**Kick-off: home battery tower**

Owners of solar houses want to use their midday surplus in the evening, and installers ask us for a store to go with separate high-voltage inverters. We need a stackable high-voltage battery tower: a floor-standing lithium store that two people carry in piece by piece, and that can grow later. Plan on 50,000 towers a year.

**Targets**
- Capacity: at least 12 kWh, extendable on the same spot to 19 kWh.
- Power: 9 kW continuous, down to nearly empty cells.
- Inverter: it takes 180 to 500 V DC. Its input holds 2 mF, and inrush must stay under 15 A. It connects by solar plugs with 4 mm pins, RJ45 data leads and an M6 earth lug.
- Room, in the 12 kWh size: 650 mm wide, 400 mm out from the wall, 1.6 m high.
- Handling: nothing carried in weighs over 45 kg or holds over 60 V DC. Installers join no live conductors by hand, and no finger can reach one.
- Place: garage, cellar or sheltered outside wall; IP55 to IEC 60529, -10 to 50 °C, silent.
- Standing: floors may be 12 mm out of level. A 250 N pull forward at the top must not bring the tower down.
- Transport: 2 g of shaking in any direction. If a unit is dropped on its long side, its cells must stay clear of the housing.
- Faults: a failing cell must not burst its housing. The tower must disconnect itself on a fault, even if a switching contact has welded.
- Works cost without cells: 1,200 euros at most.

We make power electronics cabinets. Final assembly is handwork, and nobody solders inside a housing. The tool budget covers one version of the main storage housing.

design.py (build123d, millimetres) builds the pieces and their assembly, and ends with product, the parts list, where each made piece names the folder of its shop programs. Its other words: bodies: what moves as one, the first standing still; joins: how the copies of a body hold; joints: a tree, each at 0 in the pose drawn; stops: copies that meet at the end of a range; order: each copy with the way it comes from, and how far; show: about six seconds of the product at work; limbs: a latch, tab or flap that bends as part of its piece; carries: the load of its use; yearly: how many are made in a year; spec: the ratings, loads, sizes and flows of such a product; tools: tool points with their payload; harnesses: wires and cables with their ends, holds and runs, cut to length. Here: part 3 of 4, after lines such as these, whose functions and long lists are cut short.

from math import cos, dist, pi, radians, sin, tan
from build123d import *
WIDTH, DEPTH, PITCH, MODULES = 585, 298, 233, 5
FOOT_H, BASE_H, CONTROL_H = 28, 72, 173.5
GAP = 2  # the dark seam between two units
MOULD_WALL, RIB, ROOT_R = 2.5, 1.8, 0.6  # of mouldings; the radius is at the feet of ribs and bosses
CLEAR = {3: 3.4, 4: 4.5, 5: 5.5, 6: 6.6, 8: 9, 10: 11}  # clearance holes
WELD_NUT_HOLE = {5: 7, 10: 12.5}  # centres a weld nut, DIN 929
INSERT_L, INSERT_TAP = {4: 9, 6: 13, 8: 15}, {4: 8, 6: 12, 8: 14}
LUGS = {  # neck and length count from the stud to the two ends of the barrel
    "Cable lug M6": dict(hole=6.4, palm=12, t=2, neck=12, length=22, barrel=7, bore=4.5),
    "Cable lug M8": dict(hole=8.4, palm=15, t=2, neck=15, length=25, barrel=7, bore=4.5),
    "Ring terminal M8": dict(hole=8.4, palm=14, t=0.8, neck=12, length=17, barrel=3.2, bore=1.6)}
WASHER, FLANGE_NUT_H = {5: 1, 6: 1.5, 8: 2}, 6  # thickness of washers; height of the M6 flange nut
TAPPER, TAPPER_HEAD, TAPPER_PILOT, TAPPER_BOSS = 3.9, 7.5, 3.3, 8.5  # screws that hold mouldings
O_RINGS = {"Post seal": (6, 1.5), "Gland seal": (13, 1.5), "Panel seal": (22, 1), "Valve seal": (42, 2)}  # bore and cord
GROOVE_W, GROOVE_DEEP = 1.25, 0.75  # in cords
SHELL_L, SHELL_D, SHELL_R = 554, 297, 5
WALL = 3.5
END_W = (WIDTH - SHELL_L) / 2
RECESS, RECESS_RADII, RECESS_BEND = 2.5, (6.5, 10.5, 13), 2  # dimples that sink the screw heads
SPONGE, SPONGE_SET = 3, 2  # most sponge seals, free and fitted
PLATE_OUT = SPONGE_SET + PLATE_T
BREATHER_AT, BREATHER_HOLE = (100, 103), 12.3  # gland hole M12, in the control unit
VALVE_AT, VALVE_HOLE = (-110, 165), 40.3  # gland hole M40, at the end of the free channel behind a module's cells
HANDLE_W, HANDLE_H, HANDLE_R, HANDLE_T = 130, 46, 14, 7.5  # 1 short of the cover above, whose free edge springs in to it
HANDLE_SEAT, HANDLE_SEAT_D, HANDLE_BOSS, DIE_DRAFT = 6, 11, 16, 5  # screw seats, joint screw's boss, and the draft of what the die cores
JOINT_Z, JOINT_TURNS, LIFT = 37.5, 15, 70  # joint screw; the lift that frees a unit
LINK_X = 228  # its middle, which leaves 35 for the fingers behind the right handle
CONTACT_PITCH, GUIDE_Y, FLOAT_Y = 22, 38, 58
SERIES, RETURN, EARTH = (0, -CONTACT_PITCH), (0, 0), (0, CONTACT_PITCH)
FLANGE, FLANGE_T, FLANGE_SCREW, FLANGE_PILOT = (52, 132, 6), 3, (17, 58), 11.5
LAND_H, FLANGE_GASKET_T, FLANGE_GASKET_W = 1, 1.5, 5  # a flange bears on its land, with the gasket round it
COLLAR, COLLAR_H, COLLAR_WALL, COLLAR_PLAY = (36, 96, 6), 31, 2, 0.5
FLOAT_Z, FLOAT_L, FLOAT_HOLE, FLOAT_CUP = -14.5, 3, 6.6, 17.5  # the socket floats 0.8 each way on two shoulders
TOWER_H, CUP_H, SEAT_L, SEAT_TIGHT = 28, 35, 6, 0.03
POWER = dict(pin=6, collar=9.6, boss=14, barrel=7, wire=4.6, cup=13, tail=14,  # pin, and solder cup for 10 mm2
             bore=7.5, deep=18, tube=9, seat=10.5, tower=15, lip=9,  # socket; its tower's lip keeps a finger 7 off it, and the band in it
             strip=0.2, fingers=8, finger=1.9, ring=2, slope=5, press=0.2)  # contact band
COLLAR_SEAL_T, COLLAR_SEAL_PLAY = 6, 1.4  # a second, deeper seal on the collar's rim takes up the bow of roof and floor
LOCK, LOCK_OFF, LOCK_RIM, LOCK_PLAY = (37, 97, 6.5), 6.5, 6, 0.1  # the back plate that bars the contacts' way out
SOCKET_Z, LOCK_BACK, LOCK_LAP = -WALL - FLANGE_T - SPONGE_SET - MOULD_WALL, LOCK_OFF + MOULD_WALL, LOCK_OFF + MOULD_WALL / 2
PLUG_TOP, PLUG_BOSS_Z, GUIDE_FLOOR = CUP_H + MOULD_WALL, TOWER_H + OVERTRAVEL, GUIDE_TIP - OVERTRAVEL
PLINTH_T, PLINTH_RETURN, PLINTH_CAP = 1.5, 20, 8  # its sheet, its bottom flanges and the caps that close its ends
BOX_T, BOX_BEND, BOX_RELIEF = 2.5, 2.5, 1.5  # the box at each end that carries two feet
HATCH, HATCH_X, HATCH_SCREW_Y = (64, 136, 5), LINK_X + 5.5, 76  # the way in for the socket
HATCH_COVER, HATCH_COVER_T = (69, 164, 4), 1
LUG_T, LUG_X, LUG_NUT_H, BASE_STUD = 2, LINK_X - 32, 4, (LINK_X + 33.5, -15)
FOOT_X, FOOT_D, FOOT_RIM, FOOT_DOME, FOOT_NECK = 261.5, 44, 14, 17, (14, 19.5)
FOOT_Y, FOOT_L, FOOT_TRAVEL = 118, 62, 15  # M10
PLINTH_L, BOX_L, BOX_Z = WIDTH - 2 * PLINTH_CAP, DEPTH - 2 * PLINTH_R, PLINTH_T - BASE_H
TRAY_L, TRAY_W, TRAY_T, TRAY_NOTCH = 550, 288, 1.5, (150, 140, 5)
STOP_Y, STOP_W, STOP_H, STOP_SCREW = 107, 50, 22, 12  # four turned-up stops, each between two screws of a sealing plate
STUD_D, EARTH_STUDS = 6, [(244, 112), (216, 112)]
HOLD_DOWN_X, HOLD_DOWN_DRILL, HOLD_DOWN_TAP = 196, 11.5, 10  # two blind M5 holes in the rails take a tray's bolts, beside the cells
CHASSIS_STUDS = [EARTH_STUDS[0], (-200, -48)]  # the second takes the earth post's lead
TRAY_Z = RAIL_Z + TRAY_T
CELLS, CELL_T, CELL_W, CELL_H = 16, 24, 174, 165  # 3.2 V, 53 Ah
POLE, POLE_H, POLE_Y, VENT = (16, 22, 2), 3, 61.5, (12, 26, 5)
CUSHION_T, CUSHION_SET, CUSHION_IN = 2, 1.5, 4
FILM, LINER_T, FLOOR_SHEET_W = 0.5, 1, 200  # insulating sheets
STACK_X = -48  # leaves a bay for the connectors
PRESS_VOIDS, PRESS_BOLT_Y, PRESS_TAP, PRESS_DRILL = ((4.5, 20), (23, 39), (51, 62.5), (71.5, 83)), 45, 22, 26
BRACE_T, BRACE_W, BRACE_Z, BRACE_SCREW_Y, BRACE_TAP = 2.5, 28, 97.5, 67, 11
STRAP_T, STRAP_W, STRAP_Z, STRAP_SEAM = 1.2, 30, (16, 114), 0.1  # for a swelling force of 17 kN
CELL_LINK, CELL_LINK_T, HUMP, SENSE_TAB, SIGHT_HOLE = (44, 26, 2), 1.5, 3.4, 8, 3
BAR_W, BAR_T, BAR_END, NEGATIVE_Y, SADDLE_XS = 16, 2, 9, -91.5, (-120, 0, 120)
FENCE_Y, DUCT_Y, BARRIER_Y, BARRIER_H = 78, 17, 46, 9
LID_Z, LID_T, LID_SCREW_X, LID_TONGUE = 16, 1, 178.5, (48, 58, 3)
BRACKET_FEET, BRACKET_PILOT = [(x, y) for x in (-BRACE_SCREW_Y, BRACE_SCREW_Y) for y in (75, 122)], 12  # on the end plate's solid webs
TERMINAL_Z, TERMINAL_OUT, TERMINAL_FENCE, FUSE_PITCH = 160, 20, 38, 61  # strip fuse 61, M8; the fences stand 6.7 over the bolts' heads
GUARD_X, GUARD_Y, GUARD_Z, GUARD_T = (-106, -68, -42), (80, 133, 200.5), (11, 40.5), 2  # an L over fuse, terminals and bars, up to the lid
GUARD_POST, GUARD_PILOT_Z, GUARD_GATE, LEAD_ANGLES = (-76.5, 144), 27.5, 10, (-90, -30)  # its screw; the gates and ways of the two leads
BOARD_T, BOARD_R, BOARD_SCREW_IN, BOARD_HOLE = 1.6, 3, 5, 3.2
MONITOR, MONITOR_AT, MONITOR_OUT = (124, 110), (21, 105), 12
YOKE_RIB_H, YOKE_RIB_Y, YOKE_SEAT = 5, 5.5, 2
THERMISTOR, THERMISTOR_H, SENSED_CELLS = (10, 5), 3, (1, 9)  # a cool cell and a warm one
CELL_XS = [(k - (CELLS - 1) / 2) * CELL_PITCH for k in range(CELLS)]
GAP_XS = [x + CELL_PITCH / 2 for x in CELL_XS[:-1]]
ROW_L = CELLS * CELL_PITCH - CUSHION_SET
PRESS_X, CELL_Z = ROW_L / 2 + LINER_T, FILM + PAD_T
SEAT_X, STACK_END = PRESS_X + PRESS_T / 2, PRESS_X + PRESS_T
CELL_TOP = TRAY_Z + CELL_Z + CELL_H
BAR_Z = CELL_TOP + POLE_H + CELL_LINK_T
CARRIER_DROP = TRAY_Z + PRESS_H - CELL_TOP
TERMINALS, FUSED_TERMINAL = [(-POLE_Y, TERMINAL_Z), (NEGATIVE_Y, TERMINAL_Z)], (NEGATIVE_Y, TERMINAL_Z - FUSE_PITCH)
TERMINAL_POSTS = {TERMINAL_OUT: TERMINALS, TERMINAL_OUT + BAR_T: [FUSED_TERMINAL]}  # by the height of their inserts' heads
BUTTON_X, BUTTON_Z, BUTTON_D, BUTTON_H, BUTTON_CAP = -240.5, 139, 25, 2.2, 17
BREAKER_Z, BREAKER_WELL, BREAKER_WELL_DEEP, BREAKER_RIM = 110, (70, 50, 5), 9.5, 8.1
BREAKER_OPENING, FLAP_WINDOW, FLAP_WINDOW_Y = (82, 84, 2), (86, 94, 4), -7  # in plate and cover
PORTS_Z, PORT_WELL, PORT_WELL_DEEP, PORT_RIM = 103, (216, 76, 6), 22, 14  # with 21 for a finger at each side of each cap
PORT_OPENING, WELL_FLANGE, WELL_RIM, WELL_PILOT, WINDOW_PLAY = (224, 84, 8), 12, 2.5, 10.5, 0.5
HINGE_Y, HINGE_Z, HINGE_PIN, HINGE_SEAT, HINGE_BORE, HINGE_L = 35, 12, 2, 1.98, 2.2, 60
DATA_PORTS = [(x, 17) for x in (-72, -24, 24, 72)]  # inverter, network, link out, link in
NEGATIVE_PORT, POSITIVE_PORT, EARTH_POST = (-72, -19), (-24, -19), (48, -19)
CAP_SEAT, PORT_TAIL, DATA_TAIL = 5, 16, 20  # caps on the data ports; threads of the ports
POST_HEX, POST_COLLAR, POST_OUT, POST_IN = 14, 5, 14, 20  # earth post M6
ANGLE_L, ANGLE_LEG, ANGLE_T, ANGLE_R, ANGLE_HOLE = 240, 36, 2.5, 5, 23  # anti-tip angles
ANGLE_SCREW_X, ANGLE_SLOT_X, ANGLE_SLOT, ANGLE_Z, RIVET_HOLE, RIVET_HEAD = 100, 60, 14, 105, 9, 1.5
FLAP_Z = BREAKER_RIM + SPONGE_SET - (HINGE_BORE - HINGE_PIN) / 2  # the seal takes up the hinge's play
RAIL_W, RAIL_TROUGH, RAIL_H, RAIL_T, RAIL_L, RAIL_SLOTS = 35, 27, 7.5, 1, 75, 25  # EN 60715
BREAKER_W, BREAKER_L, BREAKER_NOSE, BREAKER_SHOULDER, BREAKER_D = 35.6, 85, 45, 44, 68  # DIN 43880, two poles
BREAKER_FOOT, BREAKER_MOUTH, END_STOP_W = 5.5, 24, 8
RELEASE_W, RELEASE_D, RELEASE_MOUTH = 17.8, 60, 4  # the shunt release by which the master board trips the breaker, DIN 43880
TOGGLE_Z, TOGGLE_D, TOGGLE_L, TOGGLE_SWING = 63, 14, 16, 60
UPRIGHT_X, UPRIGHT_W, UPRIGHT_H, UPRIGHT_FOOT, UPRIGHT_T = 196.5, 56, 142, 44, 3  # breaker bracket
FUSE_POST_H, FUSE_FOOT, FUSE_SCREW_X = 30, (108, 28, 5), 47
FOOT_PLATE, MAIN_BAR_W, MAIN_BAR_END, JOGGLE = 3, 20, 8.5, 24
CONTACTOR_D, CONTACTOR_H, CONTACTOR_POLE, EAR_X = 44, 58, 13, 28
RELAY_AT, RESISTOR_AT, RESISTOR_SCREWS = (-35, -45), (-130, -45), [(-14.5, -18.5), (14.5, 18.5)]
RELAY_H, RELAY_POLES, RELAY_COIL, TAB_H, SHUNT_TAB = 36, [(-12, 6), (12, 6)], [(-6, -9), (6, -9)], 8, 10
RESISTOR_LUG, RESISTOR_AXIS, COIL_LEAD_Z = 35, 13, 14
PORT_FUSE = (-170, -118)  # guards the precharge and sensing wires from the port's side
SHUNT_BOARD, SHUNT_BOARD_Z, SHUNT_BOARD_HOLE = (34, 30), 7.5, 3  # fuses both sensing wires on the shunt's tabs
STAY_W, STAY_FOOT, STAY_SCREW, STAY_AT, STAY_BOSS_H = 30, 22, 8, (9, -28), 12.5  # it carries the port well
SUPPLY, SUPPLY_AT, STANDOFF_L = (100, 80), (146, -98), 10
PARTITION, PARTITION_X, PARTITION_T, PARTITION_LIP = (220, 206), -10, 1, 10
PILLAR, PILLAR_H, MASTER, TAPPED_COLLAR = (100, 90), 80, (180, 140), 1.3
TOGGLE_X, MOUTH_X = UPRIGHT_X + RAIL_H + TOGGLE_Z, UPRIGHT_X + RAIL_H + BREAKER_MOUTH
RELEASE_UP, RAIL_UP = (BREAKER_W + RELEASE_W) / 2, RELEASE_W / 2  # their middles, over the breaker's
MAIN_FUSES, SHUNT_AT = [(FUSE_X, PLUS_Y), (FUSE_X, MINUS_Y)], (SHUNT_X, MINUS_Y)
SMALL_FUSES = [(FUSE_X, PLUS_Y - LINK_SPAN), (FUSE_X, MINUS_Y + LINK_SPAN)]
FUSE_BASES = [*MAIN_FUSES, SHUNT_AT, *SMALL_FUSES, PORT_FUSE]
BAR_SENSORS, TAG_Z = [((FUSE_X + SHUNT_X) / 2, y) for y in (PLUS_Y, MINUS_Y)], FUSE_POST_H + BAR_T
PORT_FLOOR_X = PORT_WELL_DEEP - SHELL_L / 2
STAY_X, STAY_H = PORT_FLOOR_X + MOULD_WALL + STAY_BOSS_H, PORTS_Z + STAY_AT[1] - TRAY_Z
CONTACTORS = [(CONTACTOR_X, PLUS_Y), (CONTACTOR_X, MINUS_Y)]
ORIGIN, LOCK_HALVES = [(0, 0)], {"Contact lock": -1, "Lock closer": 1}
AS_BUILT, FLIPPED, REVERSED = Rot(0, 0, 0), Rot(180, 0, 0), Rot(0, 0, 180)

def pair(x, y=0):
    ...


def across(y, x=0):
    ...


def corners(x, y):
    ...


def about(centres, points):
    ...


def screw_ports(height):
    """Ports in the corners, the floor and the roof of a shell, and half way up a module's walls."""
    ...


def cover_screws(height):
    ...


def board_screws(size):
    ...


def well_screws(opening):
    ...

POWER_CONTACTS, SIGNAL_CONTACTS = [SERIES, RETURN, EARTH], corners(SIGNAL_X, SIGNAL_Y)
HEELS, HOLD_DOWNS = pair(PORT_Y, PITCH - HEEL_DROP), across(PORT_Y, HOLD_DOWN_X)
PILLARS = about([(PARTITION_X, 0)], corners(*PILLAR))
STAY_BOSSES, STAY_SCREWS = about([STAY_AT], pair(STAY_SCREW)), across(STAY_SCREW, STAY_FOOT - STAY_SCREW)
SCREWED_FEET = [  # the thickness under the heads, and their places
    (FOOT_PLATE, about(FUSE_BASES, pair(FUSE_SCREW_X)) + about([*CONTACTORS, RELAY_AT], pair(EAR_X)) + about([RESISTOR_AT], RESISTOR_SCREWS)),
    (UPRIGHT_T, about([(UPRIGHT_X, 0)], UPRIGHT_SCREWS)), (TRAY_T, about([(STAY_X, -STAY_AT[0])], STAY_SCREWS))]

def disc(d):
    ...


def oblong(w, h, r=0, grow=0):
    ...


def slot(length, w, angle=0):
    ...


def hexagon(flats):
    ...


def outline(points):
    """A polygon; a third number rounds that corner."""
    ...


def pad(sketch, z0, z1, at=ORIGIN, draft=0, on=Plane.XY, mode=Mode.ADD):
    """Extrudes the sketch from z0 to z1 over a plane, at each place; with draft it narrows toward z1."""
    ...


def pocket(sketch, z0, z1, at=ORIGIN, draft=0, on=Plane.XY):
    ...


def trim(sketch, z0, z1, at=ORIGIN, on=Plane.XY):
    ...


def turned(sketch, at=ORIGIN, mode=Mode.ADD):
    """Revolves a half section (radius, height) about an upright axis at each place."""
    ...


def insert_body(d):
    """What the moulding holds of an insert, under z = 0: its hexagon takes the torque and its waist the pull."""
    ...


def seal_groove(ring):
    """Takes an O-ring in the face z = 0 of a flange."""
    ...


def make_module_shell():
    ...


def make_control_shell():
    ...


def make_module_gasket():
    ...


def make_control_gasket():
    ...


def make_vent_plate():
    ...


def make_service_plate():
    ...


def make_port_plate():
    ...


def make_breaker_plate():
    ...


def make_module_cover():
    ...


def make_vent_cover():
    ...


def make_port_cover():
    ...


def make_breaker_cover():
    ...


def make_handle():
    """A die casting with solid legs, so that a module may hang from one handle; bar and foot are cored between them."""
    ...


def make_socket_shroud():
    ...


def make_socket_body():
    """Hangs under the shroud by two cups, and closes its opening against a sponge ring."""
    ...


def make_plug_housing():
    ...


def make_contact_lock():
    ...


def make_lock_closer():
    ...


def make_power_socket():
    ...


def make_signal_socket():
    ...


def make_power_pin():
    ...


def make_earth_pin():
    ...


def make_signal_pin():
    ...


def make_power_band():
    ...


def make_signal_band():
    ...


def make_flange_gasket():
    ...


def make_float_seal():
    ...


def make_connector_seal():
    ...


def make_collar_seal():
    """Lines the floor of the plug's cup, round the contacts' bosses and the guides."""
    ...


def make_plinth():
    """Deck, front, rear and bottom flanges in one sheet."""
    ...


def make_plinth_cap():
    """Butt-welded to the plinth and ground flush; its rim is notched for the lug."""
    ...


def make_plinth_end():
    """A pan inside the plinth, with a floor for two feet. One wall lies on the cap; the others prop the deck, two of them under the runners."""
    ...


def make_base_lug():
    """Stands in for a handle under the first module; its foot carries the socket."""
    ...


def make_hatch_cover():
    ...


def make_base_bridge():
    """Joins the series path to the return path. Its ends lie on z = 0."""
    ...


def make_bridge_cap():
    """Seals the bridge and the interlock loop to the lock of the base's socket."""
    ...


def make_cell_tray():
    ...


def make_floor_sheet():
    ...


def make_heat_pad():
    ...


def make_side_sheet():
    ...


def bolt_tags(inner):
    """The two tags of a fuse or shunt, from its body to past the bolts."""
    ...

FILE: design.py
def bolted_fuse(d):
    with BuildPart() as fuse:
        bolt_tags(18)
        pad(disc(d), -20, 20, [(0, BAR_T / 2)], on=Plane.YZ)
        for x in (-20, 12):
            pad(disc(d + 1), x, x + 8, [(0, BAR_T / 2)], on=Plane.YZ)
    return fuse.part


def make_fuse():
    return bolted_fuse(18)


def make_auxiliary_fuse():
    return bolted_fuse(14)


def make_shunt():
    with BuildPart() as shunt:
        bolt_tags(7)
        pad(oblong(14, 17), 0.3, BAR_T - 0.3)
        pad(oblong(0.8, 2.8), BAR_T, BAR_T + TAB_H, pair(SHUNT_TAB))  # sensing tabs
    return shunt.part


def eared_foot():
    pad(slot(2 * EAR_X + 11, 14), 0, FOOT_PLATE)
    pocket(disc(CLEAR[4]), 0, FOOT_PLATE, pair(EAR_X))

def make_contactor():
    with BuildPart() as contactor:
        eared_foot()
        pad(disc(CONTACTOR_D), 0, CONTACTOR_H - 2)
        pad(disc(13), CONTACTOR_H - 2, CONTACTOR_H, pair(CONTACTOR_POLE))
        pad(oblong(2, CONTACTOR_D - 6), CONTACTOR_H - 2, CONTACTOR_H + 10)  # barrier between the poles
        pocket(disc(6), CONTACTOR_H - 12, CONTACTOR_H, pair(CONTACTOR_POLE))
    return contactor.part


def make_precharge_relay():
    with BuildPart() as relay:
        eared_foot()
        pad(oblong(44, 30, 2), 0, RELAY_H)
        pad(oblong(0.8, 6.3), RELAY_H, RELAY_H + TAB_H, RELAY_POLES)
        pad(oblong(0.5, 4.8), RELAY_H, RELAY_H + TAB_H, RELAY_COIL)
    return relay.part


def make_precharge_resistor():
    with BuildPart() as resistor:
        pad(oblong(49, 47.5), 0, FOOT_PLATE)
        pad(oblong(49, 27), 0, 26)
        pocket(oblong(49, 2), 23, 26, across(3) + across(9))
        pad(disc(3), -RESISTOR_LUG, RESISTOR_LUG, [(0, RESISTOR_AXIS)], on=Plane.YZ)
        pocket(disc(CLEAR[4]), 0, FOOT_PLATE, RESISTOR_SCREWS)
    return resistor.part


def make_positive_port():
    """PV female, panel kind."""
    with BuildPart() as port:
        turned(outline([(0, -PORT_TAIL), (6, -PORT_TAIL), (6, 0), (9.4, 0), (9.4, 12), (4.6, 12), (4.6, 16.5), (4, 16.5),
                        (4, 34.5), (2.05, 34.5), (2.05, 14), (0, 14)]))
        pad(oblong(4, 1.6), 12, 28, across(8))  # latch arms
        seal_groove("Gland seal")
    return port.part


def make_negative_port():
    """PV male, panel kind."""
    with BuildPart() as port:
        turned(outline([(0, -PORT_TAIL), (6, -PORT_TAIL), (6, 0), (9.4, 0), (9.4, 12), (6, 12), (6, 35), (4.85, 35), (4.85, 30), (4.05, 30), (4.05, 12),
                        (2, 12), (2, 21, 1), (0, 21)]))
        seal_groove("Gland seal")
    return port.part


def make_data_port():
    with BuildPart() as port:
        turned(outline([(0, -DATA_TAIL), (10, -DATA_TAIL), (10, 0), (14, 0), (14, 4), (11, 4), (11, 14), (0, 14)]))
        for z in (1, -DATA_TAIL):  # IEC 60603-7
            pocket(oblong(11.9, 6.85), z, z + 13)
            pocket(oblong(6.2, 3), z, z + 13, [(0, -3.5)])
        seal_groove("Panel seal")
    return port.part


def port_cap(length):
    turned(outline([(11, 0), (13.5, 0), (13.5, length, 2), (0, length), (0, 9), (11, 9)]))


def make_dust_cap():
    with BuildPart() as cap:
        port_cap(12)
    return cap.part


def make_terminating_plug():
    with BuildPart() as plug:
        port_cap(28)
        pad(oblong(11.7, 6.6), -4, 9)
    return plug.part


# Standard fasteners

def shank(d, length, tip=0.6):
    return [(0, -length), (d / 2 - tip, -length), (d / 2, tip - length), (d / 2, 0)]


def cross_recess(d, top):
    pocket(oblong(d, d / 5), top - d / 2, top)
    pocket(oblong(d / 5, d), top - d / 2, top)


def button_screw(d, length):
    head, high, key = {4: (7.6, 2.2, 2.5), 5: (9.5, 2.75, 3), 6: (10.5, 3.3, 4)}[d]
    with BuildPart() as screw:
        with BuildSketch(Plane.XZ):
            with BuildLine():
                Polyline((0.2 * head + 0.3, high), (0, high), *shank(d, length), (head / 2, 0), (head / 2, 0.15 * high))
                RadiusArc((0.2 * head + 0.3, high), (head / 2, 0.15 * high), 0.6 * head)
            make_face()
        revolve(axis=Axis.Z)
        pocket(hexagon(key), 0.35 * high, high)
    return screw.part


def pan_screw(d, length):
    head, high = {3: (5.6, 2.4), 4: (8, 3.1)}[d]
    with BuildPart() as screw:
        turned(outline([*shank(d, length, 0.12 * d), (head / 2, 0), (head / 2, high, high / 2), (0, high)]))
        cross_recess(d, high)
    return screw.part


def tapping_screw(d, length, sunk=False):
    point, high = [(0, -length), (0.1 * d, -length), (d / 2, 0.8 * d - length)], 0 if sunk else 0.83 * d
    head = [(d / 2, (d - TAPPER_HEAD) / 2), (TAPPER_HEAD / 2, 0)] if sunk else [(d / 2, 0), (0.95 * d, 0), (0.95 * d, high, high / 2)]
    with BuildPart() as screw:
        turned(outline([*point, *head, (0, high)]))
        cross_recess(d, high)
    return screw.part


def hex_bolt(d, length):
    flats, high = {6: (10, 4), 8: (13, 5.3)}[d]
    with BuildPart() as bolt:
        turned(outline([*shank(d, length), (0, 0)]))
        pad(hexagon(flats), 0, high)
    return bolt.part


def make_tray_bolt():
    with BuildPart() as bolt:
        turned(outline([*shank(5, 10), (5.9, 0), (5.9, 1), (3.5, 1.9), (0, 1.9)]))
        pad(hexagon(8), 0, 5.4)
    return bolt.part


def make_stack_bolt():
    with BuildPart() as bolt:
        turned(outline([*shank(6, 20), (5, 0), (5, 5.5), (4.5, 6), (0, 6)]))
        pocket(hexagon(5), 2.7, 6)
    return bolt.part


def make_shoulder_screw():
    with BuildPart() as screw:
        turned(outline([*shank(4, 6), (2.5, 0), (2.5, FLOAT_L), (4.5, FLOAT_L), (4.5, FLOAT_L + 4), (0, FLOAT_L + 4)]))
        pocket(hexagon(2.5), FLOAT_L + 1.5, FLOAT_L + 4)
    return screw.part


def nut(d, flats, high, flange=0, pilot=0):
    with BuildPart() as piece:
        turned(outline([(d / 2, 0), (flats / 2, 0), (0.6 * flats, 0.06 * flats), (0.6 * flats, high - 0.06 * flats), (flats / 2, high), (d / 2, high)]))
        trim(hexagon(flats), 0, high)
        if flange:
            turned(outline([(d / 2, 0), (flange / 2, 0), (flange / 2, 1), (d / 2, 2.2)]))
        if pilot:
            pad(disc(WELD_NUT_HOLE[d] - 0.1) - disc(d), -pilot, 0)
    return piece.part


def sleeve(bore, *steps, floor=None):
    """A washer, insert, standoff or round nut; each step is (diameter, from, to)."""
    with BuildPart() as piece:
        for d, z0, z1 in steps:
            pad(disc(d), z0, z1)
        pocket(disc(bore), steps[0][1] if floor is None else floor, steps[-1][2])
    return piece.part


def moulded_insert(d):
    body = insert_body(d)
    with BuildPart() as insert:
        add(body)
        pocket(disc(d), -INSERT_TAP[d], 0)
    return insert.part


def o_ring(bore, cord):
    with BuildPart() as ring:
        Torus((bore + cord) / 2, cord / 2)
    return ring.part


def cable_lug(hole, palm, t, neck, length, barrel, bore):
    """A tube that is pressed flat at one end."""
    flat_to, axis = 2 * neck / 3, [(0, barrel / 2)]
    with BuildPart() as lug:
        with BuildSketch(Plane.YZ.offset(flat_to)), Locations((0, t / 2)):
            RectangleRounded(palm, t, t / 5)
        with BuildSketch(Plane.YZ.offset(neck)), Locations(*axis):
            RectangleRounded(barrel - 0.2, barrel - 0.2, barrel / 2 - 0.2)
        loft()
        pad(disc(palm), 0, t)
        pad(oblong(flat_to, palm), 0, t, [(flat_to / 2, 0)])
        pad(disc(barrel), neck, length, axis, on=Plane.YZ)
        pocket(disc(bore), neck, length, axis, on=Plane.YZ)
        pocket(disc(hole), 0, t)
    return lug.part


def ring_terminal(hole, palm, t, neck, length, barrel, bore):
    r = barrel / 2
    with BuildPart() as terminal:
        pad(disc(palm), 0, t)
        pad(outline([(0, -palm / 3), (neck, -barrel / 3), (neck, barrel / 3), (0, palm / 3)]), 0, t)
        pad(outline([(-r, 0, t), (r, 0, t), (r, barrel, r - 0.1), (-r, barrel, r - 0.1)]), neck, length, on=Plane.YZ)
        pocket(disc(bore), neck, length, [(0, r)], on=Plane.YZ)
        pocket(disc(hole), 0, t)
    return terminal.part


def make_earth_stud():
    with BuildPart() as stud:
        pad(disc(STUD_D), 0, 12)
        chamfer(stud.edges().sort_by(Axis.Z)[-1], 0.6)
    return stud.part


def make_hinge_pin():
    with BuildPart() as pin:
        pad(disc(HINGE_PIN), 0, HINGE_L)
        chamfer(pin.edges().filter_by(GeomType.CIRCLE), 0.2)
    return pin.part


def make_pillar():
    with BuildPart() as pillar:
        turned(outline([*shank(4, 8), (0, 0)]))
        pad(hexagon(7), 0, PILLAR_H)
        pocket(disc(4), PILLAR_H - 10, PILLAR_H)
    return pillar.part


# Layout: each function seats the copies of one sub-assembly and gives the steps that build it

SEATS, JOINS, LUGGED = {}, [], {}
UP, DOWN, LEFT, RIGHT, FRONT, REAR = (0, 0, 1), (0, 0, -1), (-1, 0, 0), (1, 0, 0), (0, -1, 0), (0, 1, 0)
UNITS = ["base", *[f"module {k + 1}" for k in range(MODULES)], "control unit"]
LEVELS = [FOOT_H + BASE_H + k * PITCH for k in range(MODULES + 1)]
SIDES, POLES = {"left": -1, "right": 1}, ("positive", "negative")
FEET = corners(FOOT_X, FOOT_Y)
OUT_OF_THE_BAY, LOCK_LIFT = (90, 0, 0), POWER["tail"] + 1
OFF_THE_RAIL = [(0, 0, HOLD_DOWN_DRILL), OUT_OF_THE_BAY]
OVER_THE_STOP, THROUGH_THE_HATCH = [(0, 0, STOP_H + 2), OUT_OF_THE_BAY], [(0, 0, -30), (-10, 0, 0), (0, 0, -50)]
CONTROL, CONTROL_Z, CHASSIS_Z = UNITS[-1], LEVELS[-1], LEVELS[-1] + TRAY_Z


def seater(body, frame):
    """Gives fit(), which seats a copy of a piece at each place of the frame and names the copies."""
    def fit(piece, at=ORIGIN, z=0, turn=AS_BUILT):
        seats = SEATS.setdefault(piece, [])
        seats += [(body, frame * Pos(x, y, z) * turn) for x, y in at]
        return [f"{piece}-{k + 1}" for k in range(len(seats) - len(at), len(seats))]
    return fit


def join(copies, others, how):
    JOINS.extend([a, b, how] for a in copies for b in others)
    return copies


def put(copies, way=None, travel=30):
    return {"put": copies, "from": way, "travel": travel} if way else {"put": copies}


def built(name, steps, way=None, travel=30, path=None):
    """A group that is built aside and then put in."""
    return [{"group": name, "steps": steps}, {"put": [f"@{name}"], "path": path} if path else put([f"@{name}"], way, travel)]


def end_frame(z, side):
    return Pos(0, 0, z) * (AS_BUILT if side > 0 else REVERSED) * Plane.YZ.offset(SHELL_L / 2).location


def bracket_frame(z):
    return Pos(STACK_X, 0, z) * Plane.YZ.offset(STACK_END).location


def moulded(piece, inserts, way=None, travel=30):
    """A moulding, which comes with its inserts in it."""
    return built(piece[0].lower(), [put(inserts), put(join(piece, inserts, "overmould"), tuple(-v for v in way or DOWN))], way, travel)


def sealed(fit, ring, at=ORIGIN, z=0, side=1):
    """Seats O-rings in their grooves, on one side of the face z."""
    return fit(ring, at, z + side * GROOVE_DEEP * O_RINGS[ring][1] / 2)


def lug(fit, lead, kind, on, at, z, angle, turn=AS_BUILT):
    """Seats the lug of a lead on a terminal of the copy on."""
    copy = fit(kind, [at], z, turn * Rot(0, 0, angle))
    LUGGED[lead] = on, kind, copy[0], SEATS[kind][-1][1]
    return copy


def bolted_steps(fit, fastener, d, terminals, way, travel=30):
    """Each terminal is a place, a height, and the lugs (lead, kind, copy, angle) under its spring washer."""
    layers, washers, fasteners = [[], []], [], []
    for at, z, *lugs in terminals:
        for layer, (lead, kind, on, angle) in zip(layers, lugs):
            layer += lug(fit, lead, kind, on, at, z, angle)
            z += LUGS[kind]["t"]
        washers += fit(f"Conical washer M{d}", [at], z)
        fasteners += fit(fastener, [at], z + WASHER[d])
    return [put(copies, way, travel) for copies in (*layers, washers, fasteners) if copies]


def earthing_steps(fit, leads, studs, places, angle, path):
    """Each lead takes the next stud, with a lug and a serrated nut; z = 0 is the face under the lugs."""
    lugs = [lug(fit, lead, "Cable lug M6", stud, at, 0, angle)[0] for lead, stud, at in zip(leads, studs, places)]
    return [{"put": copies, "path": path} for copies in (lugs, fit("Flange nut M6", places[:len(leads)], LUGS["Cable lug M6"]["t"]))]


def last(piece, count=1):
    """The copies of a piece that were seated last."""
    return [f"{piece}-{len(SEATS[piece]) - k}" for k in reversed(range(count))]


def lock_steps(fit, z, way):
    """Each half of a lock comes in from its side, round the leads, and is pushed home along them; way is 1 on a plug and -1 under a socket."""
    turn = AS_BUILT if way > 0 else FLIPPED * REVERSED
    return [*[{"put": fit(half, z=z, turn=turn), "path": [(0, 0, way * LOCK_LIFT), (way * side * LOCK[0], 0, 0)]} for half, side in LOCK_HALVES.items()],
            put(fit("Small tapping screw", across(GUIDE_Y), z + way * LOCK_BACK, turn), (0, 0, way))]


def socket_steps(unit, z):
    """The bare sockets stand in a jig and take their leads; bands and plastics come after the soldering."""
    fit = seater(unit, Pos(LINK_X, 0, z))
    shroud, body = fit("Socket shroud"), fit("Socket body")
    sockets = join(fit("Power socket", POWER_CONTACTS) + fit("Signal socket", SIGNAL_CONTACTS), body, "press")
    bands = fit("Power band", POWER_CONTACTS) + fit("Signal band", SIGNAL_CONTACTS)
    for band, socket in zip(bands, sockets):
        join([band], [socket], "press")  # the open ring springs into the bore
    loaded = [put(sockets), put(bands, UP), put(body, UP, 60), put(join(fit("Float seal", z=SOCKET_Z + MOULD_WALL), body, "glue"), UP, 50),
              *lock_steps(fit, SOCKET_Z, -1)]
    if unit == "base":
        lock = join([last(half)[0] for half in LOCK_HALVES], body, "glue")  # the base is no sealed room, so the cap's adhesive beds its lock and fills the split
        loaded.insert(1, put(join(fit("Base bridge", [(0, -CONTACT_PITCH / 2)], SOCKET_Z - 2), sockets[:2], "solder"), DOWN))
        loaded.append(put(join(fit("Bridge cap", z=SOCKET_Z - LOCK_BACK), lock, "glue"), DOWN, 50))
    return [*moulded(shroud, fit("Insert M4", across(FLOAT_Y), FLOAT_Z, FLIPPED)),
            put(join(fit("Flange gasket", z=-WALL - LAND_H), shroud, "glue"), UP, 45), *built(f"{unit} contacts", loaded, DOWN, 55),
            put(fit("Shoulder screw", across(FLOAT_Y), FLOAT_Z, FLIPPED), DOWN)]


def plug_steps(unit, z):
    """The bare pins stand in a jig and take their leads; then the housing is pressed over them. The first step is the bench's."""
    fit = seater(unit, Pos(LINK_X, 0, z))
    housing, gasket = fit("Plug housing"), fit("Flange gasket", z=GAP + WALL + LAND_H, turn=FLIPPED)
    pins = fit("Power pin", [SERIES, RETURN]) + fit("Earth pin", [EARTH]) + fit("Signal pin", SIGNAL_CONTACTS)
    loaded = [put(join(pins, housing, "press")), put(housing, DOWN, 50), put(join(gasket, housing, "glue"), DOWN), *lock_steps(fit, PLUG_TOP, 1),
              put(join(fit("Collar seal", z=CUP_H - COLLAR_SEAL_T), housing, "glue"), DOWN, 40)]
    return [*built(f"{unit} plug", loaded, path=[(0, 0, WALL), OUT_OF_THE_BAY]), put(fit("Connector screw", corners(*FLANGE_SCREW), GAP, FLIPPED), DOWN)]


def tray_steps(fit, tray, studs, side):
    stop = (AS_BUILT if side > 0 else REVERSED) * Plane.YZ.offset(SHELL_L / 2 + SPONGE_SET - TRAY_T).location * FLIPPED
    # Pressed-in nuts, studs and standoffs clinch: the sheet flows into an undercut behind their heads
    return [put(tray), put(join(fit("Clinch nut M5", across(STOP_Y), STOP_SCREW, stop), tray, "press"), (-side, 0, 0), 10),
            put(join(fit("Earth stud", studs, -TRAY_T), tray, "press"), DOWN)]


def cell_row_steps(fit):
    """The cells, turn about, between their end plates; z = 0 is the tray."""
    upright, middle, row = Plane.YZ.location, CELL_Z + CELL_H / 2, []
    for k, x in enumerate(CELL_XS):
        row += fit("Cushion", [(GAP_XS[k - 1] - CUSHION_T / 2, 0)], middle, upright) if k else []
        row += fit("Cell", [(x, 0)], CELL_Z, REVERSED if k % 2 else AS_BUILT)
    for a, b in zip(row, row[1:]):
        join([a], [b], "glue")  # cushions and liners are adhesive on both faces
    cells = row[::2]
    # A side sheet sticks to every cell, and a strap holds by its tension
    front, rear = join(fit("Side sheet", [(0, -CELL_W / 2), (0, CELL_W / 2 + FILM)], middle, Plane.XZ.location), [cells[0], cells[-1]], "glue")
    steps = [put(row[:1]), *[put([copy], RIGHT, 10) for copy in row[1:]], put([front], FRONT), put([rear], REAR)]
    for side, turn, cell in ((-1, REVERSED, cells[:1]), (1, AS_BUILT, cells[-1:])):
        liner = join(fit("End liner", [(side * ROW_L / 2, 0)], middle, turn * upright), cell, "glue")
        steps += [put(liner, (side, 0, 0)), put(join(fit("End plate", [(side * PRESS_X, 0)], 0, turn), liner, "glue"), (side, 0, 0))]
    steps += [put(join(fit("Strap", z=z), last("End plate", 2), "tie"), way, 60) for z, way in zip(STRAP_Z, (DOWN, UP))]
    for side, turn in ((-1, REVERSED * upright), (1, upright)):
        steps += [put(fit("Stack brace", [(side * STACK_END, 0)], -TRAY_Z, turn), (side, 0, 0)),
                  put(fit("Brace screw", across(BRACE_SCREW_Y, side * (STACK_END + BRACE_T)), BRACE_Z - TRAY_Z, turn), (side, 0, 0))]
    return cells, steps


def cell_stack_steps(unit, z):
    on_tray, on_stack = seater(unit, Pos(0, 0, z + TRAY_Z)), seater(unit, Pos(STACK_X, 0, z + TRAY_Z))
    on_top, on_end = seater(unit, Pos(STACK_X, 0, z + CELL_TOP)), seater(unit, bracket_frame(z))
    tray, carrier, bracket = on_tray("Cell tray"), on_top("Link carrier"), on_end("Board bracket")
    floor, (cells, row) = on_stack("Floor sheet"), cell_row_steps(on_stack)
    bolts, seats, tab_x, bar = corners(SEAT_X, PRESS_BOLT_Y), pair(SEAT_X, -POLE_Y), (SEAT_X + CELL_XS[-1]) / 2, BAR_Z - CELL_TOP
    links = join(on_top("End tab", [(-tab_x, -POLE_Y)], POLE_H, REVERSED), cells[:1], "weld")  # laser welds, without filler
    for k, x in enumerate(GAP_XS):
        links += join(on_top("Cell link", [(x, -POLE_Y if k % 2 else POLE_Y)], POLE_H, AS_BUILT if k % 2 else REVERSED), cells[k:k + 2], "weld")
    links += join(on_top("End tab", [(tab_x, -POLE_Y)], POLE_H), cells[-1:], "weld")
    sensors = [join(on_top("Thermistor", [(CELL_XS[k], SENSE_TAB - POLE_Y)], bar), [links[k + 1]], "glue")[0] for k in SENSED_CELLS]
    screws, on_board, on_bar = about([MONITOR_AT], board_screws(MONITOR)), MONITOR_OUT + BOARD_T, TERMINAL_OUT + BAR_T
    return [
        *tray_steps(on_tray, tray, EARTH_STUDS, -1), put(join(floor, tray, "glue"), UP), put(join(on_stack("Heat pad", z=FILM), floor, "glue"), UP),
        *built(f"{unit} cells", row, UP), put(on_stack("Stack bolt", bolts, -TRAY_T, FLIPPED), DOWN),
        *moulded(carrier, on_top("Insert M6", seats, POLE_H), UP),
        put(on_top("Tapping screw", pair(SEAT_X), CARRIER_DROP + MOULD_WALL), UP), put(links, UP), put(sensors, UP),
        *moulded(bracket, [copy for top, at in TERMINAL_POSTS.items() for copy in on_end("Insert M8", at, top)], RIGHT, 10),
        put(on_end("Tapping screw", BRACKET_FEET, MOULD_WALL), RIGHT),
        put(on_top("Positive bar", [(0, -POLE_Y)], bar) + on_top("Negative bar", [(0, NEGATIVE_Y)], bar), UP, 60),
        *bolted_steps(on_top, "Tab bolt", 6, [(at, bar + BAR_T) for at in seats], UP),
        put(on_end("Module fuse", [(NEGATIVE_Y, TERMINAL_Z - FUSE_PITCH / 2)], on_bar, Rot(0, 0, 90)), RIGHT),
        *bolted_steps(on_end, "Fuse bolt", 8, [(TERMINALS[1], on_bar + BAR_T)], RIGHT),
        put(on_end("Monitor board", [MONITOR_AT], MONITOR_OUT), RIGHT), put(on_end("Small tapping screw", screws[:4], on_board), RIGHT),
        put(on_end("Lead yoke", [MONITOR_AT], on_board), RIGHT), put(on_end("Small tapping screw", screws[4:], on_board + YOKE_SEAT), RIGHT),
        put(on_top("Cell lid", z=LID_Z), UP), put(on_top("Small tapping screw", corners(LID_SCREW_X, DUCT_Y), LID_Z + LID_T), UP)]


def end_steps(unit, z, side, plate, cover, fittings=None, screws=None):
    """Closes one end of a shell: sealing plate with what it carries, handle, screws into what lies behind, cover."""
    fit, out, inward = seater(unit, end_frame(z, side)), (side, 0, 0), (-side, 0, 0)
    height, gasket = (CONTROL_H, "Control gasket") if unit == CONTROL else (PITCH, "Module gasket")
    name, plate, ports = f"{unit} {plate.lower()}", fit(plate, z=SPONGE_SET), screw_ports(height)
    steps = built(name, [put(plate), put(join(fit("Cover standoff", cover_screws(height), SPONGE_SET), plate, "press"), inward),
                         put(join(fit(gasket, z=SPONGE_SET - SPONGE), plate, "glue"), inward), *(fittings(fit) if fittings else [])], out, 80)
    if unit != CONTROL:
        steps += [put(fit("Handle", [(0, PITCH)], PLATE_OUT), out), put(fit("Handle screw", ports[-2:], PLATE_OUT + HANDLE_SEAT), out)]
        ports = ports[:-2]
    return [*steps, put(fit("Plate screw", ports, PLATE_OUT), out), *(screws(fit, out) if screws else []),
            put(fit(cover), out), put(fit("Cover screw", cover_screws(height), END_W - RECESS), out)]


def tray_screw_steps(fit, out):
    stops = pair(STOP_Y, TRAY_Z + STOP_SCREW)
    return [put(fit("Sealing washer", stops, PLATE_OUT), out), put(fit("Tray screw", stops, PLATE_OUT + WASHER[5]), out)]


def well_screw_steps(fit, out):
    return [put(fit("Tapping screw", about([(0, PORTS_Z)], well_screws(PORT_OPENING)), PLATE_OUT), out)]


def vent_steps(fit, vent, ring, d, at, side):
    """A breather or relief valve, on its O-ring, in the sealing plate on that side."""
    return [put(sealed(fit, ring, [at], PLATE_OUT), (side, 0, 0)), put(fit(vent, [at], PLATE_OUT), (side, 0, 0)),
            put(fit(f"Panel nut M{d}", [at], SPONGE_SET, FLIPPED), (-side, 0, 0))]


def relief_valve_steps(fit):
    return vent_steps(fit, "Relief valve", "Valve seal", 40, VALVE_AT, -1)


def module_steps(unit, z):
    """The stack is drawn against the left plate and bolted to the rails at its right. Plug and socket share three leads, so both are
    finished on the bench and go in as one set: the plug first, then the socket that hangs on it."""
    fit, on_roof, on_end = seater(unit, Pos(0, 0, z)), seater(unit, Pos(LINK_X, 0, z + PITCH)), seater(unit, bracket_frame(z))
    shell, stack, on_tray, on_bar = fit("Module shell"), cell_stack_steps(unit, z), seater(unit, Pos(0, 0, z + TRAY_Z)), TERMINAL_OUT + BAR_T
    terminals = [(TERMINALS[0], on_bar, (f"{unit} positive", "Cable lug M8", *last("Positive bar"), LEAD_ANGLES[0])),
                 (FUSED_TERMINAL, on_bar + BAR_T, (f"{unit} negative", "Cable lug M8", *last("Module fuse"), LEAD_ANGLES[1]))]
    earth_leads = [f"{unit} {half} earth" for half in ("plug", "socket")]
    plug, *plug_in = plug_steps(unit, z)
    socket, socket_in = built(f"{unit} socket", socket_steps(unit, z + PITCH), path=[(0, 0, -COLLAR_H - WALL - 1), OUT_OF_THE_BAY])
    return [put(shell), *built(f"{unit} stack", stack, RIGHT, WIDTH),
            *end_steps(unit, z, -1, "Vent plate", "Vent cover", relief_valve_steps, tray_screw_steps),
            {"put": on_tray("Tray bolt", HOLD_DOWNS), "path": OFF_THE_RAIL}, plug, socket, *plug_in, socket_in,
            put(on_roof("Connector screw", corners(*FLANGE_SCREW)), UP), put(join(on_roof("Connector seal"), shell, "glue"), UP),
            *bolted_steps(on_end, "Fuse bolt", 8, terminals, RIGHT, 100),
            *earthing_steps(on_tray, earth_leads, last("Earth stud", 2), EARTH_STUDS, -90, OVER_THE_STOP),
            put(on_end("Terminal guard"), RIGHT, 100), put(on_end("Small tapping screw", [GUARD_POST], GUARD_Z[1]), RIGHT, 100),
            *end_steps(unit, z, 1, "Service plate", "Module cover")]


def base_steps():
    fit, floor, under = seater("base", Pos(0, 0, LEVELS[0])), BOX_Z, -PLINTH_T - LUG_T
    plinth = fit("Plinth")
    steps = [put(plinth)]
    for name, side in SIDES.items():
        turn, out, on_tongue = AS_BUILT if side > 0 else REVERSED, (side, 0, 0), seater("base", end_frame(LEVELS[0], side))
        # Both lugs are welded in one jig, which holds their span to 0.4
        # The lug has a closed laser seam round the socket's window and screws, which keeps water out of the lap; the pan has MIG seams
        tongue, end = join(fit("Base lug", turn=turn), plinth, "weld"), join(fit("Plinth end", turn=turn), plinth, "weld")
        cap = join(on_tongue("Plinth cap"), plinth + end, "weld")  # a butt seam all round; spot welds on the pan
        fitted = [put(tongue), put(join(on_tongue("Weld nut M5", [(0, JOINT_Z)], PLATE_OUT + HANDLE_T - LUG_T, FLIPPED), tongue, "weld"), (-side, 0, 0))]
        fitted += [put(join(fit("Earth stud", [BASE_STUD], -PLINTH_T, FLIPPED), tongue, "press"), UP)] if side > 0 else []
        nuts = join(fit("Weld nut", across(FOOT_Y, side * FOOT_X), floor + BOX_T), end, "weld")  # projection welds
        nuts += join(fit("Weld nut M5", across(HATCH_SCREW_Y, HATCH_X), floor + BOX_T), end, "weld") if side > 0 else []
        steps += [*built(f"{name} plinth end", [put(end), put(nuts, UP)], out, 120), *built(f"{name} lug", fitted, out, 120), put(cap, out)]
    steps += [*built("base socket", socket_steps("base", LEVELS[0]), DOWN, 110),
              put(fit("Tapping screw", about([(LINK_X, 0)], corners(*FLANGE_SCREW)), -PLINTH_T), UP),
              put(join(fit("Connector seal", [(LINK_X, 0)]), plinth, "glue"), UP),
              *earthing_steps(seater("base", Pos(*BASE_STUD, LEVELS[0] + under) * FLIPPED), ["base earth"], last("Earth stud"), ORIGIN, -90, THROUGH_THE_HATCH),
              put(fit("Hatch cover", [(HATCH_X, 0)], floor - HATCH_COVER_T), DOWN),
              put(fit("Hatch screw", across(HATCH_SCREW_Y, HATCH_X), floor - HATCH_COVER_T, FLIPPED), DOWN)]
    for k, (x, y) in enumerate(FEET, 1):
        foot, lock = seater(f"foot {k}", Pos(x, y))("Foot"), seater(f"lock nut {k}", Pos(x, y))("Lock nut", z=LEVELS[0] + BOX_Z, turn=FLIPPED)
        steps += built(f"foot {k}", [put(foot), put(lock, UP, 50)], DOWN, 50)
    return steps

def switchgear_steps(fit):
    """Bases, contactors and brackets, then the bars. Fuses and shunt lie on top, so each lifts off after its two bolts."""
    left, right, top = [(-FUSE_PITCH / 2, 0)], [(FUSE_PITCH / 2, 0)], TAG_Z + BAR_T
    steps = [step for at in FUSE_BASES for step in moulded(fit("Fuse base", [at]), fit("Insert M8", about([at], left + right), FUSE_POST_H), UP)]
    bars = [fit(bar, at, FUSE_POST_H)[0]
            for bar, at in (("Fuse bar", about(MAIN_FUSES[:1], left)), ("Shunt link", BAR_SENSORS[1:]), ("Shunt bar", about([SHUNT_AT], left)))]
    taps = fit("Shunt link", about([(x, (y + tap) / 2) for (x, y), (_, tap) in zip(MAIN_FUSES, SMALL_FUSES)], right), FUSE_POST_H, Rot(0, 0, 90))
    fuses = fit("Fuse", MAIN_FUSES, TAG_Z)
    (plus, minus), (outer, inner) = about(SMALL_FUSES, left), (about(CONTACTORS, [pole]) for pole in pair(CONTACTOR_POLE))
    inlets = [(at, top, (f"{pole} to fuse", "Cable lug M8", on, 0)) for pole, at, on in zip(POLES, about(MAIN_FUSES, right), fuses)]
    posts = [(plus, top, ("fuse to relay", "Ring terminal M8", "Auxiliary fuse-1", 180), ("supply plus", "Ring terminal M8", "Auxiliary fuse-1", -90)),
             (minus, top, ("supply minus", "Ring terminal M8", "Auxiliary fuse-2", 180)),
             *[(at, top) for at in about([SHUNT_AT, *SMALL_FUSES], right) + about([*MAIN_FUSES, SHUNT_AT], left)],
             (*about([PORT_FUSE], right), TAG_Z, ("fuse from port", "Cable lug M8", "Auxiliary fuse-3", 90)),
             (*about([PORT_FUSE], left), TAG_Z, ("fuse to resistor", "Ring terminal M8", "Auxiliary fuse-3", 60))]
    outlet = (outer[0], CONTACTOR_H, ("positive to port", "Cable lug M6", "Contactor-1", 180), ("port to fuse", "Cable lug M6", "Contactor-1", -90))
    poles = [(outer[1], CONTACTOR_H, ("negative to port", "Cable lug M6", "Contactor-2", 180)), *[(at, CONTACTOR_H + BAR_T) for at in inner]]
    shunt, pads = fit("Shunt", [SHUNT_AT], TAG_Z), [join(fit("Sensor pad", [at], TAG_Z), [bar], "glue")[0] for at, bar in zip(BAR_SENSORS, bars)]
    fused_shunt = [put(shunt), put(join(fit("Shunt board", [SHUNT_AT], TAG_Z + SHUNT_BOARD_Z), shunt, "solder"), UP)]
    return [
        *steps, put(fit("Contactor", CONTACTORS) + fit("Precharge relay", [RELAY_AT]) + fit("Precharge resistor", [RESISTOR_AT])
                    + fit("Breaker bracket", [(UPRIGHT_X, 0)]) + fit("Port stay", [(STAY_X, -STAY_AT[0])]), UP),
        put([screw for t, at in SCREWED_FEET for screw in fit("Chassis screw", at, t)], UP),
        put(bars + taps + fit("Packing washer", [plus, minus], FUSE_POST_H), UP),
        put(fuses + fit("Auxiliary fuse", SMALL_FUSES, TAG_Z) + fit("Auxiliary fuse", [PORT_FUSE], FUSE_POST_H), UP), *built("shunt", fused_shunt, UP),
        *bolted_steps(fit, "Fuse bolt", 8, inlets + posts, UP), *bolted_steps(fit, "Terminal bolt", 6, poles, UP), *bolted_steps(fit, "Tab bolt", 6, [outlet], UP),
        put(pads, UP), put([join(fit("Thermistor", [at], TAG_Z + FILM), [film], "glue")[0] for at, film in zip(BAR_SENSORS, pads)], UP)]


def port_well_steps():
    frame = end_frame(CONTROL_Z + PORTS_Z, -1)
    fit, on_floor = seater(CONTROL, frame), seater(CONTROL, frame * Pos(0, 0, -PORT_WELL_DEEP))
    on_nut = seater(CONTROL, frame * Pos(*EARTH_POST, -PORT_WELL_DEEP - MOULD_WALL - FLANGE_NUT_H) * FLIPPED)
    recess, data = fit("Port well"), on_floor("Data port", DATA_PORTS)
    caps = on_floor("Dust cap", DATA_PORTS[:-1], CAP_SEAT) + on_floor("Terminating plug", DATA_PORTS[-1:], CAP_SEAT)
    steps = [put(recess), put(join(fit("Port well gasket"), recess, "glue"), LEFT),
             put(sealed(on_floor, "Panel seal", DATA_PORTS) + sealed(on_floor, "Gland seal", [POSITIVE_PORT, NEGATIVE_PORT])
                 + sealed(on_floor, "Post seal", [EARTH_POST], side=-1), LEFT, 80),
             put(data + on_floor("Positive port", [POSITIVE_PORT], turn=Rot(0, 0, 90)) + on_floor("Negative port", [NEGATIVE_PORT])
                 + on_floor("Earth post", [EARTH_POST]), LEFT, 80),
             put(on_floor("Panel nut M20", DATA_PORTS, -MOULD_WALL, FLIPPED) + on_floor("Panel nut M12", [POSITIVE_PORT, NEGATIVE_PORT], -MOULD_WALL, FLIPPED)
                 + on_floor("Flange nut M6", [EARTH_POST], -MOULD_WALL, FLIPPED), RIGHT),
             put(caps + on_floor("Flange nut M6", [EARTH_POST], POST_COLLAR), LEFT, 60)]
    return [*built("port well", steps, LEFT), put(on_floor("Tapping screw", STAY_BOSSES, PORT_FLOOR_X - STAY_X - TRAY_T, FLIPPED), RIGHT, 20),
            *earthing_steps(on_nut, ["post earth"], last("Earth post"), ORIGIN, 90, [(20, 0, 0), (0, 0, 60)])]


def chassis_steps():
    fit = seater(CONTROL, Pos(0, 0, CHASSIS_Z))
    on_rail = seater(CONTROL, Pos(0, 0, CONTROL_Z + BREAKER_Z) * Plane.YZ.offset(UPRIGHT_X + RAIL_H).location)
    on_deck = seater(CONTROL, Pos(PARTITION_X, 0, CHASSIS_Z + PILLAR_H))
    chassis, partition, supply_posts = fit("Chassis"), on_deck("Partition"), about([SUPPLY_AT], board_screws(SUPPLY))
    middle = [(0, RAIL_UP)]
    rail = on_rail("Breaker rail", middle)
    lower, upper = join(on_rail("Rail stop", about(middle, across((BREAKER_W + RELEASE_W + END_STOP_W) / 2))), rail, "clamp")
    toggle = seater("toggle", Pos(TOGGLE_X, 0, CONTROL_Z + BREAKER_Z) * Plane.YZ.location)("Breaker toggle", turn=Rot(0, -TOGGLE_SWING / 2, 0))
    return [
        *tray_steps(fit, chassis, CHASSIS_STUDS, 1), put(join(fit("Board standoff", supply_posts, -TRAY_T), chassis, "press"), DOWN),
        *switchgear_steps(fit), put(rail, RIGHT), put(on_rail("Chassis screw", about(middle, across(RAIL_SLOTS)), RAIL_T - RAIL_H), RIGHT),
        put([lower], UP, RAIL_L), put(on_rail("Breaker") + toggle, UP, RAIL_L),
        put(on_rail("Shunt release", [(0, RELEASE_UP)]), UP, RAIL_L), put([upper], UP, RAIL_L),  # its trip pin enters the breaker's side
        *port_well_steps(), *earthing_steps(fit, ["chassis earth"], last("Earth stud"), CHASSIS_STUDS[1:], 180, [(0, 0, 140)]),
        put(fit("Supply board", [SUPPLY_AT], STANDOFF_L - TRAY_T), UP), put(fit("Board screw", supply_posts, STANDOFF_L - TRAY_T + BOARD_T), UP),
        put(fit("Pillar", PILLARS), UP),
        *built("partition", [put(partition), put(join(on_deck("Board standoff", board_screws(MASTER)), partition, "press"), DOWN)], UP),
        put(on_deck("Chassis screw", corners(*PILLAR), PARTITION_T), UP),
        put(on_deck("Master board", z=STANDOFF_L), UP), put(on_deck("Board screw", board_screws(MASTER), STANDOFF_L + BOARD_T), UP)]


def breaker_well_steps(fit):
    at = [(0, BREAKER_Z)]
    recess, on_flap = fit("Breaker well", at), seater("flap", end_frame(CONTROL_Z, 1))
    flap = on_flap("Flap", at)
    pin = fit("Hinge pin", [(-HINGE_L / 2, BREAKER_Z + HINGE_Y)], HINGE_Z, Rot(0, 90, 0))
    steps = [put(recess), put(join(fit("Breaker well gasket", at), recess, "glue"), RIGHT),
             *built("flap", [put(flap), put(join(on_flap("Flap seal", at, FLAP_Z - SPONGE), flap, "glue"), LEFT)], RIGHT),
             put(join(pin, recess, "press"), FRONT, 80)]
    return [*built("breaker well", steps, LEFT), put(fit("Tapping screw", about(at, well_screws(BREAKER_OPENING)), PLATE_OUT), RIGHT),
            *vent_steps(fit, "Breather", "Gland seal", 12, BREATHER_AT, 1)]


def control_steps():
    fit = seater(CONTROL, Pos(0, 0, CONTROL_Z))
    panel = Pos(BUTTON_X, -SHELL_D / 2, CONTROL_Z + BUTTON_Z) * Plane.XZ.location
    on_panel, on_angle = seater(CONTROL, panel), seater(CONTROL, Pos(0, SHELL_D / 2 + RIVET_HEAD, CONTROL_Z + ANGLE_Z + ANGLE_HOLE))
    shell, rearward, slots = fit("Control shell"), Rot(-90, 0, 0), pair(ANGLE_SLOT_X, ANGLE_HOLE)
    wall = on_angle("Wall angle", [(0, 2 * ANGLE_HOLE)], -ANGLE_T, REVERSED)
    anchored = [put(wall), put(join(on_angle("Clinch nut M6", slots, -2 * ANGLE_T, FLIPPED), wall, "press"), DOWN, 40)]
    return [put(shell), put(join(on_angle("Rivet nut", pair(ANGLE_SCREW_X, -RIVET_HEAD), -ANGLE_HOLE, rearward), shell, "crimp"), REAR),  # upset blind
            put(sealed(on_panel, "Panel seal"), FRONT), put(on_panel("Button") + seater("button", panel)("Button cap"), FRONT, 45),
            put(on_panel("Button nut", z=-WALL, turn=FLIPPED), REAR, 40), *built("chassis", chassis_steps(), LEFT, WIDTH), *plug_steps(CONTROL, CONTROL_Z),
            *earthing_steps(seater(CONTROL, Pos(0, 0, CHASSIS_Z)), [f"{CONTROL} plug earth"], last("Earth stud", 2), CHASSIS_STUDS, -90, OVER_THE_STOP),
            *end_steps(CONTROL, CONTROL_Z, -1, "Port plate", "Port cover", screws=well_screw_steps),
            *end_steps(CONTROL, CONTROL_Z, 1, "Breaker plate", "Breaker cover", breaker_well_steps, tray_screw_steps),
            put(on_angle("Tower angle"), REAR), put(on_angle("Angle screw", pair(ANGLE_SCREW_X, ANGLE_T), -ANGLE_HOLE, rearward), REAR),
            # On site the wall angle is anchored first, over the top module; the unit comes down on it, and two screws go in from above
            *built("wall angle", anchored, DOWN, 40), put(on_angle("Slot screw", slots), UP)]


def tower_steps():
    steps = built("base", base_steps())
    for unit, z in zip(UNITS[1:], LEVELS):
        steps += built(unit, control_steps() if unit == CONTROL else module_steps(unit, z), UP, LIFT)
        for name, side in SIDES.items():
            steps.append(put(seater(f"{unit} {name} screw", end_frame(z, side))("Joint screw", [(0, JOINT_Z)], END_W - RECESS), (side, 0, 0)))
    return steps


def seated(piece, shape):
    return [place * shape for _, place in SEATS[piece]]


ORDER = tower_steps()

if __name__ == "__main__":
    assembly = Compound(children=[
        *seated("Module shell", make_module_shell()),  # Module shell
        *seated("Control shell", make_control_shell()),  # Control shell
        *seated("Module gasket", make_module_gasket()),  # Module gasket
        *seated("Control gasket", make_control_gasket()),  # Control gasket
        *seated("Vent plate", make_vent_plate()),  # Vent plate
        *seated("Service plate", make_service_plate()),  # Service plate
        *seated("Port plate", make_port_plate()),  # Port plate
        *seated("Breaker plate", make_breaker_plate()),  # Breaker plate
        *seated("Module cover", make_module_cover()),  # Module cover
        *seated("Vent cover", make_vent_cover()),  # Vent cover
        *seated("Port cover", make_port_cover()),  # Port cover
        *seated("Breaker cover", make_breaker_cover()),  # Breaker cover
        *seated("Handle", make_handle()),  # Handle
        *seated("Socket shroud", make_socket_shroud()),  # Socket shroud
        *seated("Socket body", make_socket_body()),  # Socket body
        *seated("Plug housing", make_plug_housing()),  # Plug housing
        *seated("Contact lock", make_contact_lock()),  # Contact lock
        *seated("Lock closer", make_lock_closer()),  # Lock closer
        *seated("Power socket", make_power_socket()),  # Power socket
        *seated("Signal socket", make_signal_socket()),  # Signal socket
        *seated("Power pin", make_power_pin()),  # Power pin
        *seated("Earth pin", make_earth_pin()),  # Earth pin
        *seated("Signal pin", make_signal_pin()),  # Signal pin
        *seated("Power band", make_power_band()),  # Power band
        *seated("Signal band", make_signal_band()),  # Signal band
        *seated("Flange gasket", make_flange_gasket()),  # Flange gasket
        *seated("Float seal", make_float_seal()),  # Float seal
        *seated("Connector seal", make_connector_seal()),  # Connector seal
        *seated("Collar seal", make_collar_seal()),  # Collar seal
        *seated("Plinth", make_plinth()),  # Plinth
        *seated("Plinth cap", make_plinth_cap()),  # Plinth cap
        *seated("Plinth end", make_plinth_end()),  # Plinth end
        *seated("Base lug", make_base_lug()),  # Base lug
        *seated("Hatch cover", make_hatch_cover()),  # Hatch cover
        *seated("Base bridge", make_base_bridge()),  # Base bridge
        *seated("Bridge cap", make_bridge_cap()),  # Bridge cap
        *seated("Cell tray", make_cell_tray()),  # Cell tray
        *seated("Floor sheet", make_floor_sheet()),  # Floor sheet
        *seated("Heat pad", make_heat_pad()),  # Heat pad
        *seated("Side sheet", make_side_sheet()),  # Side sheet
